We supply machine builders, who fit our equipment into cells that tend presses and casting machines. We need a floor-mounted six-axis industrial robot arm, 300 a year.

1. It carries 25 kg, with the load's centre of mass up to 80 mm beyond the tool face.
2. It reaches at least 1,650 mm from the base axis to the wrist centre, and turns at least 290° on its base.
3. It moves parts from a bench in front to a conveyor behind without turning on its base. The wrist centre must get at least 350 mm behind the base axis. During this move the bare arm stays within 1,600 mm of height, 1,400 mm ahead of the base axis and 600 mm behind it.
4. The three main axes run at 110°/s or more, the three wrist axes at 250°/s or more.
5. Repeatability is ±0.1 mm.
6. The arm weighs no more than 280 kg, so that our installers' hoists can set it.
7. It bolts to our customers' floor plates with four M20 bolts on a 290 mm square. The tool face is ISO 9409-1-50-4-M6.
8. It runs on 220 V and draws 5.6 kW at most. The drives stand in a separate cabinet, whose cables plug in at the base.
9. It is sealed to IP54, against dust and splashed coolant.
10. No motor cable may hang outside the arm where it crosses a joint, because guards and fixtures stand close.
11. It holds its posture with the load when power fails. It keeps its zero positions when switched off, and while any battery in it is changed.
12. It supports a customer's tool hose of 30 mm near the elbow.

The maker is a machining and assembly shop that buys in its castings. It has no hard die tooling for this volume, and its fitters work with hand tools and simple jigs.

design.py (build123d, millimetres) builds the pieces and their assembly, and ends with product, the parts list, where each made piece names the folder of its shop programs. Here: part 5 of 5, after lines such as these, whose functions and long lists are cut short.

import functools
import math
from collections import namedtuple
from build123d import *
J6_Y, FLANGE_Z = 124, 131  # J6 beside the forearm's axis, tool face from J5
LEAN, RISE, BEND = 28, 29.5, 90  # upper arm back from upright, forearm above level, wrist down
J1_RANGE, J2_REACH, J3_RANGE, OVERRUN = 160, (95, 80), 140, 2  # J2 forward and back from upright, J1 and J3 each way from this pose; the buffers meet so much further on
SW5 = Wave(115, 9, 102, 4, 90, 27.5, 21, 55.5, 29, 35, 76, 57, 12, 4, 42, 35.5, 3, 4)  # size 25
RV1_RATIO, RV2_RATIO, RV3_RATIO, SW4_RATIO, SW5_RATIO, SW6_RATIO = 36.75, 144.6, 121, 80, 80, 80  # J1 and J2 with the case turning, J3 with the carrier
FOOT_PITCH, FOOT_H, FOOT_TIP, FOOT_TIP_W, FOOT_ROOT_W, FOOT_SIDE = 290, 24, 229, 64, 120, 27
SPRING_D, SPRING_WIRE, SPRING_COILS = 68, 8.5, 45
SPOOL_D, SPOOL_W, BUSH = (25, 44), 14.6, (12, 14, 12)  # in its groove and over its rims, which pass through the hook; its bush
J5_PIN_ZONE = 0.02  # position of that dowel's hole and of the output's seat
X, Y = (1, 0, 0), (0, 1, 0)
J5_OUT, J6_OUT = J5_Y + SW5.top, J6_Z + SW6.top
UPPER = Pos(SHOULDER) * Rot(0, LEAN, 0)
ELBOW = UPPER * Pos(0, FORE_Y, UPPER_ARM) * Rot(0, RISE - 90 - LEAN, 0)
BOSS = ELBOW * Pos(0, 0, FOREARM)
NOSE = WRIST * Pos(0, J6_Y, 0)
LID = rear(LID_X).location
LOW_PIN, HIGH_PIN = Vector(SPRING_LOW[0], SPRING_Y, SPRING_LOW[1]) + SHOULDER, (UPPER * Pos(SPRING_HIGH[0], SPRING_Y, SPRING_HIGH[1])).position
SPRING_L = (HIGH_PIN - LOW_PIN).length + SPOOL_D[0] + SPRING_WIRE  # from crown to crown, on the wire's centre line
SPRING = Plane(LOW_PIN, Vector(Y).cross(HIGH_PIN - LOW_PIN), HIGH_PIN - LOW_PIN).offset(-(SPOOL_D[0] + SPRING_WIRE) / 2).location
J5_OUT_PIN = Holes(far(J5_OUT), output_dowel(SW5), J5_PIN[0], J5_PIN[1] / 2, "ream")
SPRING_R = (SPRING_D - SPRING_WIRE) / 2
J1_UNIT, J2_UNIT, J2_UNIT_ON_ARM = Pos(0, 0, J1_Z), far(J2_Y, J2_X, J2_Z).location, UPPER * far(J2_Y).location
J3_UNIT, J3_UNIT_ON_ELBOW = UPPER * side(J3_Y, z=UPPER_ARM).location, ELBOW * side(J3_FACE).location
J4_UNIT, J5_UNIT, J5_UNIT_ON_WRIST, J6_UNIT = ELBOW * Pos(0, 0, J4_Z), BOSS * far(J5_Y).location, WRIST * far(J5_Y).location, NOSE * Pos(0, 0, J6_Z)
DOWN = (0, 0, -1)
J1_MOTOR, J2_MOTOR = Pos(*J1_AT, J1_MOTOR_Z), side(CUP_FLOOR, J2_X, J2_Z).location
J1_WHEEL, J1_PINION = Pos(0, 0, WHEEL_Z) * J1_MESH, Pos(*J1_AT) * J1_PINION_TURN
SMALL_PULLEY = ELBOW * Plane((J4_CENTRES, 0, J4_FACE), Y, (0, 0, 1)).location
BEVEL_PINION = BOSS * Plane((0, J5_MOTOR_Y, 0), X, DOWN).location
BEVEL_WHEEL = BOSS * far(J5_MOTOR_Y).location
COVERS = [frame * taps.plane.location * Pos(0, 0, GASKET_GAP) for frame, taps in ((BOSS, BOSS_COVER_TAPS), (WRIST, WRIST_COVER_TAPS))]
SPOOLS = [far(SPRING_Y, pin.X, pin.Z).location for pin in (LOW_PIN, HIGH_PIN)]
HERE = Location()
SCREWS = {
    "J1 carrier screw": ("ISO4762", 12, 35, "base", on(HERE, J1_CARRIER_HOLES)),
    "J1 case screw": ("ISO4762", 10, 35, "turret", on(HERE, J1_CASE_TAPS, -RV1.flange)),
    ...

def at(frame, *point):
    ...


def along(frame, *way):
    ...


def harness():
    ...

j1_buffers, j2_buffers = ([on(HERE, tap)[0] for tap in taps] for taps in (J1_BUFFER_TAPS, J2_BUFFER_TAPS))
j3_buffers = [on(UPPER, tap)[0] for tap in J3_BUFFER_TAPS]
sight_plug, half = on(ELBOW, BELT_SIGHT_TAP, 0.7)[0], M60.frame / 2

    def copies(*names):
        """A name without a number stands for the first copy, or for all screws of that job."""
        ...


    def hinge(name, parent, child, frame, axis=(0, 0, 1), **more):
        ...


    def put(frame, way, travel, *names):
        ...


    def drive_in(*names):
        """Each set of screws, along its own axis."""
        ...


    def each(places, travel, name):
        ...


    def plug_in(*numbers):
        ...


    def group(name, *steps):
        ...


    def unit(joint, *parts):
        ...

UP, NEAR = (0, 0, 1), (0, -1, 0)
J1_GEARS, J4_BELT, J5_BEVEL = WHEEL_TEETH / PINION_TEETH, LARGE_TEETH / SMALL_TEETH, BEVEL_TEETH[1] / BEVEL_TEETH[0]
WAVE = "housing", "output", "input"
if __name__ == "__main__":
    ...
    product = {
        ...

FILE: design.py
        "joints": [
            hinge("J1", "base", "turret", J1_UNIT, range=[-J1_RANGE, J1_RANGE]),
            hinge("J2", "turret", "upper arm", J2_UNIT, range=[-J2_REACH[0] - LEAN, J2_REACH[1] - LEAN]),
            hinge("J3", "upper arm", "elbow", J3_UNIT, DOWN, range=[-J3_RANGE, J3_RANGE]),
            hinge("J4", "elbow", "forearm", J4_UNIT, range=[-180, 180]),
            hinge("J5", "forearm", "wrist", J5_UNIT, range=[BEND - 115, BEND + 115]),
            hinge("J6", "wrist", "flange", J6_UNIT, range=[-360, 360]),
            hinge("J1 input", "turret", "J1 input", J1_WHEEL), hinge("J1 rotor", "turret", "J1 rotor", J1_MOTOR),
            hinge("J2 rotor", "turret", "J2 rotor", J2_UNIT), hinge("J3 rotor", "upper arm", "J3 rotor", J3_UNIT, DOWN),
            hinge("J4 input", "elbow", "J4 input", J4_UNIT), hinge("J4 rotor", "elbow", "J4 rotor", SMALL_PULLEY),
            hinge("J5 input", "forearm", "J5 input", BEVEL_WHEEL),
            hinge("J5 rotor", "forearm", "J5 rotor", BEVEL_PINION), hinge("J6 rotor", "wrist", "J6 rotor", J6_UNIT),
            hinge("spring swing", "turret", "balancer", SPOOLS[0]),
        ],
        # The balancer swings on the lower pin and points at the upper one, which draws it out along its own axis
        "loops": [{"between": ["balancer", "upper arm"], "at": list(HIGH_PIN), "axis": list(Y), "type": "slot", "along": list(along(SPRING, *UP))}],
        "springs": [{"copy": "Balancer spring-1", "from": ["balancer", list(SPRING.position)], "to": ["upper arm", list(at(SPRING, 0, 0, SPRING_L))]}],
        "couples": [
            {"follows": "J1 input", "drive": "J1", "ratio": -RV1_RATIO, "between": copies(*unit("J1", "input sleeve", "case")), "unit": True},
            {"follows": "J1 rotor", "drive": "J1 input", "ratio": -J1_GEARS, "between": copies("J1 pinion", "J1 centre gear")},
            {"follows": "J2 rotor", "drive": "J2", "ratio": -RV2_RATIO, "between": copies(*unit("J2", "input gear", "case")), "unit": True},
            {"follows": "J3 rotor", "drive": "J3", "ratio": RV3_RATIO, "between": copies(*unit("J3", "input gear", "carrier")), "unit": True},
            {"follows": "J4 input", "drive": "J4", "ratio": -SW4_RATIO, "between": copies(*unit("J4", "input", "output")), "unit": True},
            {"follows": "J4 rotor", "drive": "J4 input", "ratio": J4_BELT, "between": copies("Motor pulley", "J4 pulley"), "belt": "Belt-1"},
            {"follows": "J5 input", "drive": "J5", "ratio": -SW5_RATIO, "between": copies(*unit("J5", "input", "output")), "unit": True},
            {"follows": "J5 rotor", "drive": "J5 input", "ratio": -J5_BEVEL, "between": copies("Bevel pinion", "Bevel wheel")},
            {"follows": "J6 rotor", "drive": "J6", "ratio": -SW6_RATIO, "between": copies(*unit("J6", "input", "output")), "unit": True},
        ],
        # Motor torque x ratio x efficiency (cycloidal 0.8, strain wave 0.68), or the reducer's rating where that is less.
        # The J4 unit's bearing allows 580 N m, of which the weights take 271. With the full load at full reach J2 alone may ramp at 6 rad/s2 (552 N m) or J3 alone
        # at 10 (515). When both move, the controller's load model shares the ramps, a2 / 6 + a3 / 10 <= 1, and lowers them for a tool's offset, so that the moment
        # stays under 560 N m. The peaks serve emergency stops. The buffers take an overrun at hand speed and the arm's weight with a brake released
        "drives": [
            {"joint": "J1", "by": ["Large motor-1", "Large motor shaft-1"], "rated": 980, "peak": 2450, "speed": 136, "brake": True},
            {"joint": "J2", "by": ["Large motor-2", "Large motor shaft-2"], "rated": 1090, "peak": 3060, "speed": 124, "brake": True},
            {"joint": "J3", "by": ["J3 motor-1", "J3 motor shaft-1"], "rated": 460, "peak": 1380, "speed": 148, "brake": True},
            {"joint": "J4", "by": ["Small motor-1", "Small motor shaft-1"], "rated": 87, "peak": 260, "speed": 296, "brake": True},
            {"joint": "J5", "by": ["Small motor-2", "Small motor shaft-2"], "rated": 63, "peak": 137, "speed": 310, "brake": True},
            {"joint": "J6", "by": ["J6 motor-1", "J6 motor shaft-1"], "rated": 34, "peak": 74, "speed": 375, "brake": True},
        ],
        "tools": [{"on": "Tool flange-1", "at": list(at(NOSE, 0, 0, FLANGE_Z)), "payload_kg": 25}],
        # Rails, all but the last from the cabinet through the base's two connectors:
        #   motor phases, 220 V, from one drive each: J1 and J2 18 A (54 peak) on 4G2.5, J3 9 A (27 peak) on 4G1.5, J4 and J5 2.8 A (8.4 peak) on 4G0.5,
        #     J6 1.6 A (4.8 peak) on 4G0.34
        #   brakes, 24 V, 3.5 A in all, from each drive's brake output, on a pair in that motor's power cable
        #   encoders, 5 V, 0.9 A in all, from each drive's encoder input, on a shielded cable of three pairs (supply, data, battery)
        #   encoder backup, 3.6 V, under 1 mA, from the two cells through the battery board to the battery pair of each encoder cable
        # Connector: 70 A modules for the 6 phases of J1 and J2, the 40 A one for J3, a 12-pole one for the 9 phases of J4 to J6, and one for the 12 brake wires; earth on
        #   its frame. Signal connector: 24 poles for the encoders' supply and data, 6 for their shields, 2 where the backup lead joins the battery pairs
        # The cabinet's breakers guard the first three rails, and its stop button cuts the drives' torque and drops the brakes; the board has a diode for each cell and a fuse
        # Each moving link is earthed by the earth core of the motor that is bolted to it
        # The harness is three looms of flex and torsion cable: they part at slim in-line plugs in the cable arm and behind the elbow cover. The J3 pair is
        # changed with its gland plate, through the window under it; the cables are drawn unbroken
        # Cables in order: power and encoder of J1, J2, J3, J4, J6 and J5; two cell leads; backup lead; earth wires of lid and base
        "cables": harness(),
        "order": [
            group("lid", ["Connector plate"], put(LID, UP, 40, "Connector", "Signal connector"), *drive_in("Connector screw"), put(LID, DOWN, 10, "Earth tag-1"),
                *drive_in("Lid earth screw"),
                  group("batteries", ["Battery bracket"], put(HERE, UP, 15, *(f"Standoff-{k}" for k in (1, 2, 3, 4))), *drive_in("Standoff screw"),
                      put(HERE, UP, 20, "Battery board"), *drive_in("Board screw"),
                        put(HERE, UP, 30, "Cell-1"), put(HERE, UP, 30, "Cell-2"), {"put": ["Cable tie-1", "Cable tie-2"], "in_place": "tied"}),
                  put(LID, DOWN, 30, "@batteries"), *drive_in("Bracket screw"), {"put": ["Harness tie-1"], "in_place": "tied"}),
            group("J1 reducer", unit("J1", "case", "carrier", "input sleeve"), put(HERE, UP, 20, "J1 centre gear"), *drive_in("J1 gear screw"),
                put(HERE, UP, 15, "Centre bearing inner ring", "Centre bearing outer ring"),
                  put(HERE, UP, 70, "J1 case O-ring"), put(HERE, DOWN, 10, "J1 carrier O-ring")),
            group("turret", ["Turret"], put(HERE, DOWN, 80, "Tube seal"), put(HERE, DOWN, 25, "Dowel-2"), put(HERE, Y, 60, "Dowel-3"),
                put(HERE, NEAR, 70, "Input seal-2"), *each(j1_buffers, 15, "J1 buffer"), *each(j2_buffers, 15, "Stop buffer"), put(HERE, UP, 30, "Eye bolt"),
                  put(HERE, UP, 20, "J1 grommet"), put(HERE, Y, 65, "Post grommet"), *plug_in(8, 10),
                  put(HERE, UP, 15, "Grease plug-1", "Grease plug-2"), put(HERE, DOWN, 100, "@J1 reducer"), *drive_in("J1 case screw")),
            group("pinion", ["J1 pinion"], put(HERE, UP, 40, "Pinion bearing inner ring", "Pinion bearing outer ring")),
            group("J1 drive", ["J1 motor pad"], put(HERE, UP, 25, "Input seal-1"), put(HERE, DOWN, 35, "Pad O-ring"), put(HERE, DOWN, 45, "@pinion"),
                  put(HERE, UP, 65, "Large motor-1", "Large motor shaft-1"), put(HERE, DOWN, 15, "Large seal washer-1"), *drive_in("J1 end screw")),
            group("J2 drive", ["Large motor-2", "Large motor shaft-2"], put(HERE, Y, 60, "J2 reducer input gear"), put(HERE, Y, 10, "Large seal washer-2"),
                *drive_in("J2 end screw")),
            group("J3 drive", ["J3 motor", "J3 motor shaft"], put(HERE, Y, 50, "J3 reducer input gear"), put(HERE, Y, 10, "Small seal washer"),
                *drive_in("J3 end screw")),
            group("upper arm", ["Upper arm"], put(HERE, NEAR, 25, "Dowel-4"), put(HERE, Y, 80, "Dowel-5"), put(HERE, NEAR, 45, "J3 input seal"),
                put(HERE, Y, 95, "Grease plug-3", "Grease plug-4"), put(HERE, NEAR, 20, "J2 case O-ring"),
                put(HERE, NEAR, 60, *unit("J2", "case", "carrier")), *drive_in("J2 case screw"), put(HERE, NEAR, 10, "J2 carrier O-ring"),
                put(HERE, Y, 15, "Hub seal"), *plug_in(11, 12), *each(j3_buffers, 15, "J3 buffer"),
                {"put": ["Band grommet-1"], "path": [list(along(UPPER, 0, 0, 45)), [0, 40, 0]]},
                put(HERE, Y, 85, "J3 case O-ring"), put(HERE, Y, 110, *unit("J3", "case", "carrier")), *drive_in("J3 case screw"),
                put(HERE, Y, 45, "Band tray"), put(HERE, Y, 40, "J3 carrier O-ring"), put(UPPER, UP, 30, "Hose bracket"), *drive_in("Hose bracket screw")),
            group("gland plate", ["Gland plate"], put(HERE, NEAR, 15, "Motor cable gland-1", "Motor cable gland-2")),
            group("J4 drive", ["J4 motor plate"], put(ELBOW, DOWN, 40, "Small motor-1", "Small motor shaft-1"), *drive_in("J4 motor screw"),
                put(ELBOW, UP, 35, "Motor pulley"), put(SMALL_PULLEY, X, 15, "Set screw-1")),
            group("J4 reducer", unit("J4", *WAVE), put(ELBOW, DOWN, 15, "J4 pulley"), *drive_in("J4 pulley screw")),
            group("elbow", ["Elbow housing"], put(HERE, NEAR, 25, "Dowel-6"), put(HERE, Y, 210, "Grease plug-5"), put(HERE, NEAR, 30, "J3 X-ring"),
                {"put": ["Band grommet-2"], "path": [[0, 40, 0], list(along(ELBOW, 0, 0, -70))]}),
            group("J5 reducer", unit("J5", *WAVE), put(BOSS, NEAR, 15, "Bevel wheel"), *drive_in("J5 gear screw")),
            group("J5 drive", ["Small motor-2", "Small motor shaft-2"], put(BOSS, UP, 10, "Pinion shim"), put(BOSS, UP, 35, "Bevel pinion"),
                *drive_in("J5 end screw")),
            group("J6 reducer", unit("J6", *WAVE), put(NOSE, DOWN, 30, "J6 coupling"), *drive_in("J6 coupling screw")),
            group("J6 drive", ["Wrist nose"], put(NOSE, DOWN, 60, "@J6 reducer"), put(NOSE, DOWN, 30, "J6 motor adapter"), *drive_in("J6 housing screw"),
                put(NOSE, DOWN, 40, "J6 motor", "J6 motor shaft"), *drive_in("J6 motor screw"), put(NOSE, UP, 15, "Tool flange"), *drive_in("J6 output screw")),
            # The faces of the J5 motor, reducer and output take flange sealant, and the gear case a fill of grease
            group("wrist", ["Wrist boss"], put(BOSS, DOWN, 25, "Tube pin-2"), put(BOSS, NEAR, 35, "J5 seal"), put(BOSS, NEAR, 35, "Grease plug-6", "Grease plug-7"),
                put(BOSS, DOWN, 100, "@J5 drive"), *drive_in("J5 motor screw"), {"put": ["Motor tie-1"], "in_place": "tied"},
                {**put(BOSS, Y, 70, "@J5 reducer"), "lead": -350, "at": list(BOSS.position)},  # the spiral teeth turn the wheel as they enter
                *drive_in("J5 housing screw"), group("wrist body", ["Wrist body"], put(BOSS, NEAR, 25, "J5 dowel")), put(BOSS, Y, 30, "@wrist body"),
                  put(BOSS, Y, 100, "J5 washer ring"), *drive_in("J5 output screw"), put(BOSS, Y, 230, "J5 guard tube"), put(BOSS, Y, 125, "Wrist grommet"),
                  put(NOSE, UP, 135, "@J6 drive"), *drive_in("Nose screw")),
            *[group(f"spool {k}", [f"Spring spool-{k}"], put(HERE, Y, 20, f"Spool bush-{k}")) for k in (1, 2)],
            # Each spool passes through the middle of its hook, and settles in the crown
            group("balancer", ["Balancer spring"], *[{"put": [f"@spool {k}"], "path": [list(along(SPRING, 0, 0, way * (SPRING_R - (SPOOL_D[0] + SPRING_WIRE) / 2))), [0, 50, 0]]}
                for k, way in ((1, 1), (2, -1))]),
            group("collar", ["Forearm collar"], put(ELBOW, UP, 40, "Tube pin-1")),
            {"put": ["Base-1"]}, put(HERE, DOWN, 15, "Earth tag-2"), *drive_in("Base earth screw"), *plug_in(9), put(HERE, UP, 80, "J1 cable tube"),
            put(HERE, UP, 70, "Dowel-1"), put(HERE, UP, 140, "@turret"), *drive_in("J1 carrier screw"),
            put(HERE, UP, 100, "@J1 drive"), *drive_in("J1 motor screw"),

            put(HERE, Y, 90, "@upper arm"), *drive_in("J2 carrier screw"), put(HERE, NEAR, 170, "@J2 drive"), *drive_in("J2 motor screw"),
            # The band is laid in the elbow's room and drawn through its grommet as the elbow goes on
            put(HERE, Y, 70, "@elbow"), put(HERE, Y, 160, "J3 washer ring"), *drive_in("J3 carrier screw"),
            put(HERE, NEAR, 60, "J3 motor plate"), *drive_in("J3 plate screw"), put(HERE, NEAR, 180, "@J3 drive"), *drive_in("J3 motor screw"),
            *[{"put": names, "path": [list(along(ELBOW, *move)) for move in ((0, 0, -back), (-aside, 0, 0), (0, 0, -200))]}
                for names, back, aside in ((["@J4 drive"], 10, 43), (["Loom bracket-1"], 10, 25), (copies("J4 plate screw"), 30, 24))],
            # With the plate slack, the belt is hung on the motor pulley through the open reducer seat, and the reducer's pulley enters its loop.
            # The jack screw draws it taut, gauged through the sight hole, before the plate screws are tightened
            {"put": ["Belt-1"], "in_place": "threaded"}, put(ELBOW, UP, 100, "@J4 reducer"), *drive_in("J4 housing screw"),
            *drive_in("Belt jack screw"), put(sight_plug, UP, 15, "Sight plug"),
            # The J4 output screws are reached down the tube, with an extension bar. Both ends of the tube, the nose, the cable arm and the gland plate take flange sealant
            put(ELBOW, UP, 20, "@collar"), put(ELBOW, UP, 170, "J4 guard tube"), put(ELBOW, UP, 40, "Forearm tube"), *drive_in("J4 output screw"),
            put(ELBOW, UP, 135, "@wrist"), *each(SCREWS["Sleeve screw"][4], 25, "Sleeve screw"), {"put": ["Loom tie-1"], "in_place": "tied"},
            put(HERE, Y, 20, "Cable arm"), *drive_in("Cable arm screw"), put(HERE, Y, 10, "Cable arm gasket"), put(HERE, Y, 10, "Cable arm cover"),
            *drive_in("Cable cover screw"), put(HERE, NEAR, 20, "@gland plate"), *drive_in("Gland plate screw"),
            # The balancer is drawn out to the span of its pins on a jig, which comes off once they are in
            {"put": ["@balancer"], "path": [[-150, 0, 90]]}, put(HERE, Y, 40, "Lower spring pin"), put(HERE, NEAR, 55, "Upper spring pin"),
            put(ELBOW, DOWN, 10, "Elbow gasket"), put(ELBOW, DOWN, 20, "Elbow cover"), *drive_in("Elbow cover screw"),
            put(HERE, Y, 10, "Side gasket"), put(HERE, Y, 10, "Side cover"), *drive_in("Side cover screw"),
            *each(COVERS, 10, "Cover gasket"), *each(COVERS, 10, "Round cover"),
            *drive_in("Boss cover screw", "Wrist cover screw"),
            put(HERE, X, 10, "Box gasket"), put(HERE, X, 90, "@lid"), *drive_in("Lid screw"),
            put(HERE, DOWN, 15, "Bottom gasket"), put(HERE, DOWN, 15, "Bottom cover"), *drive_in("Bottom cover screw"),
        ],
        "show": [
            {"move": {"J1": -25, "J2": -62, "J3": -8, "J5": 70}, "seconds": 1.2},
            {"move": {"J1": 0, "J2": -25, "J3": -5, "J5": 30, "J6": 90}, "seconds": 0.9},
            {"move": {"J1": 80, "J2": -60, "J3": -10, "J4": 45, "J5": 70, "J6": 180}, "seconds": 1.2},
            {"move": {"J1": 20, "J2": -30, "J3": -40, "J4": 0, "J5": 20, "J6": 0}, "seconds": 1.0},
            {"move": {"J1": 0, "J2": -20, "J3": -138, "J5": 0}, "seconds": 1.2},
            {"move": {"J2": 0, "J3": 0}, "seconds": 1.4},
        ],
        # The J5 dowel takes torque and is round, so its hole is held close to the output's seat; both are cut in one set-up
        "tolerances": {"Wrist body": {"datums": [[SW5.out / 2 - 3, J5_OUT, 0], [SW5.out / 2, J5_OUT - 1, 0]],
            "features": [{"at": [SW5.out / 2, J5_OUT - 1, 0], "position": J5_PIN_ZONE},
                {"at": list(J5_OUT_PIN.mouths(2)[0].position), "size": "H7", "position": J5_PIN_ZONE}]}},
        "stands": False,
        "mounted": ["Base-1"],
        "spec": {"grams": 245000, "volts": 220, "watts": 5600, "ip": 54, "mates": [["Tool flange-1", "PCD 50"], ["Base-1", f"holes {FOOT_PITCH}"]]},
    }
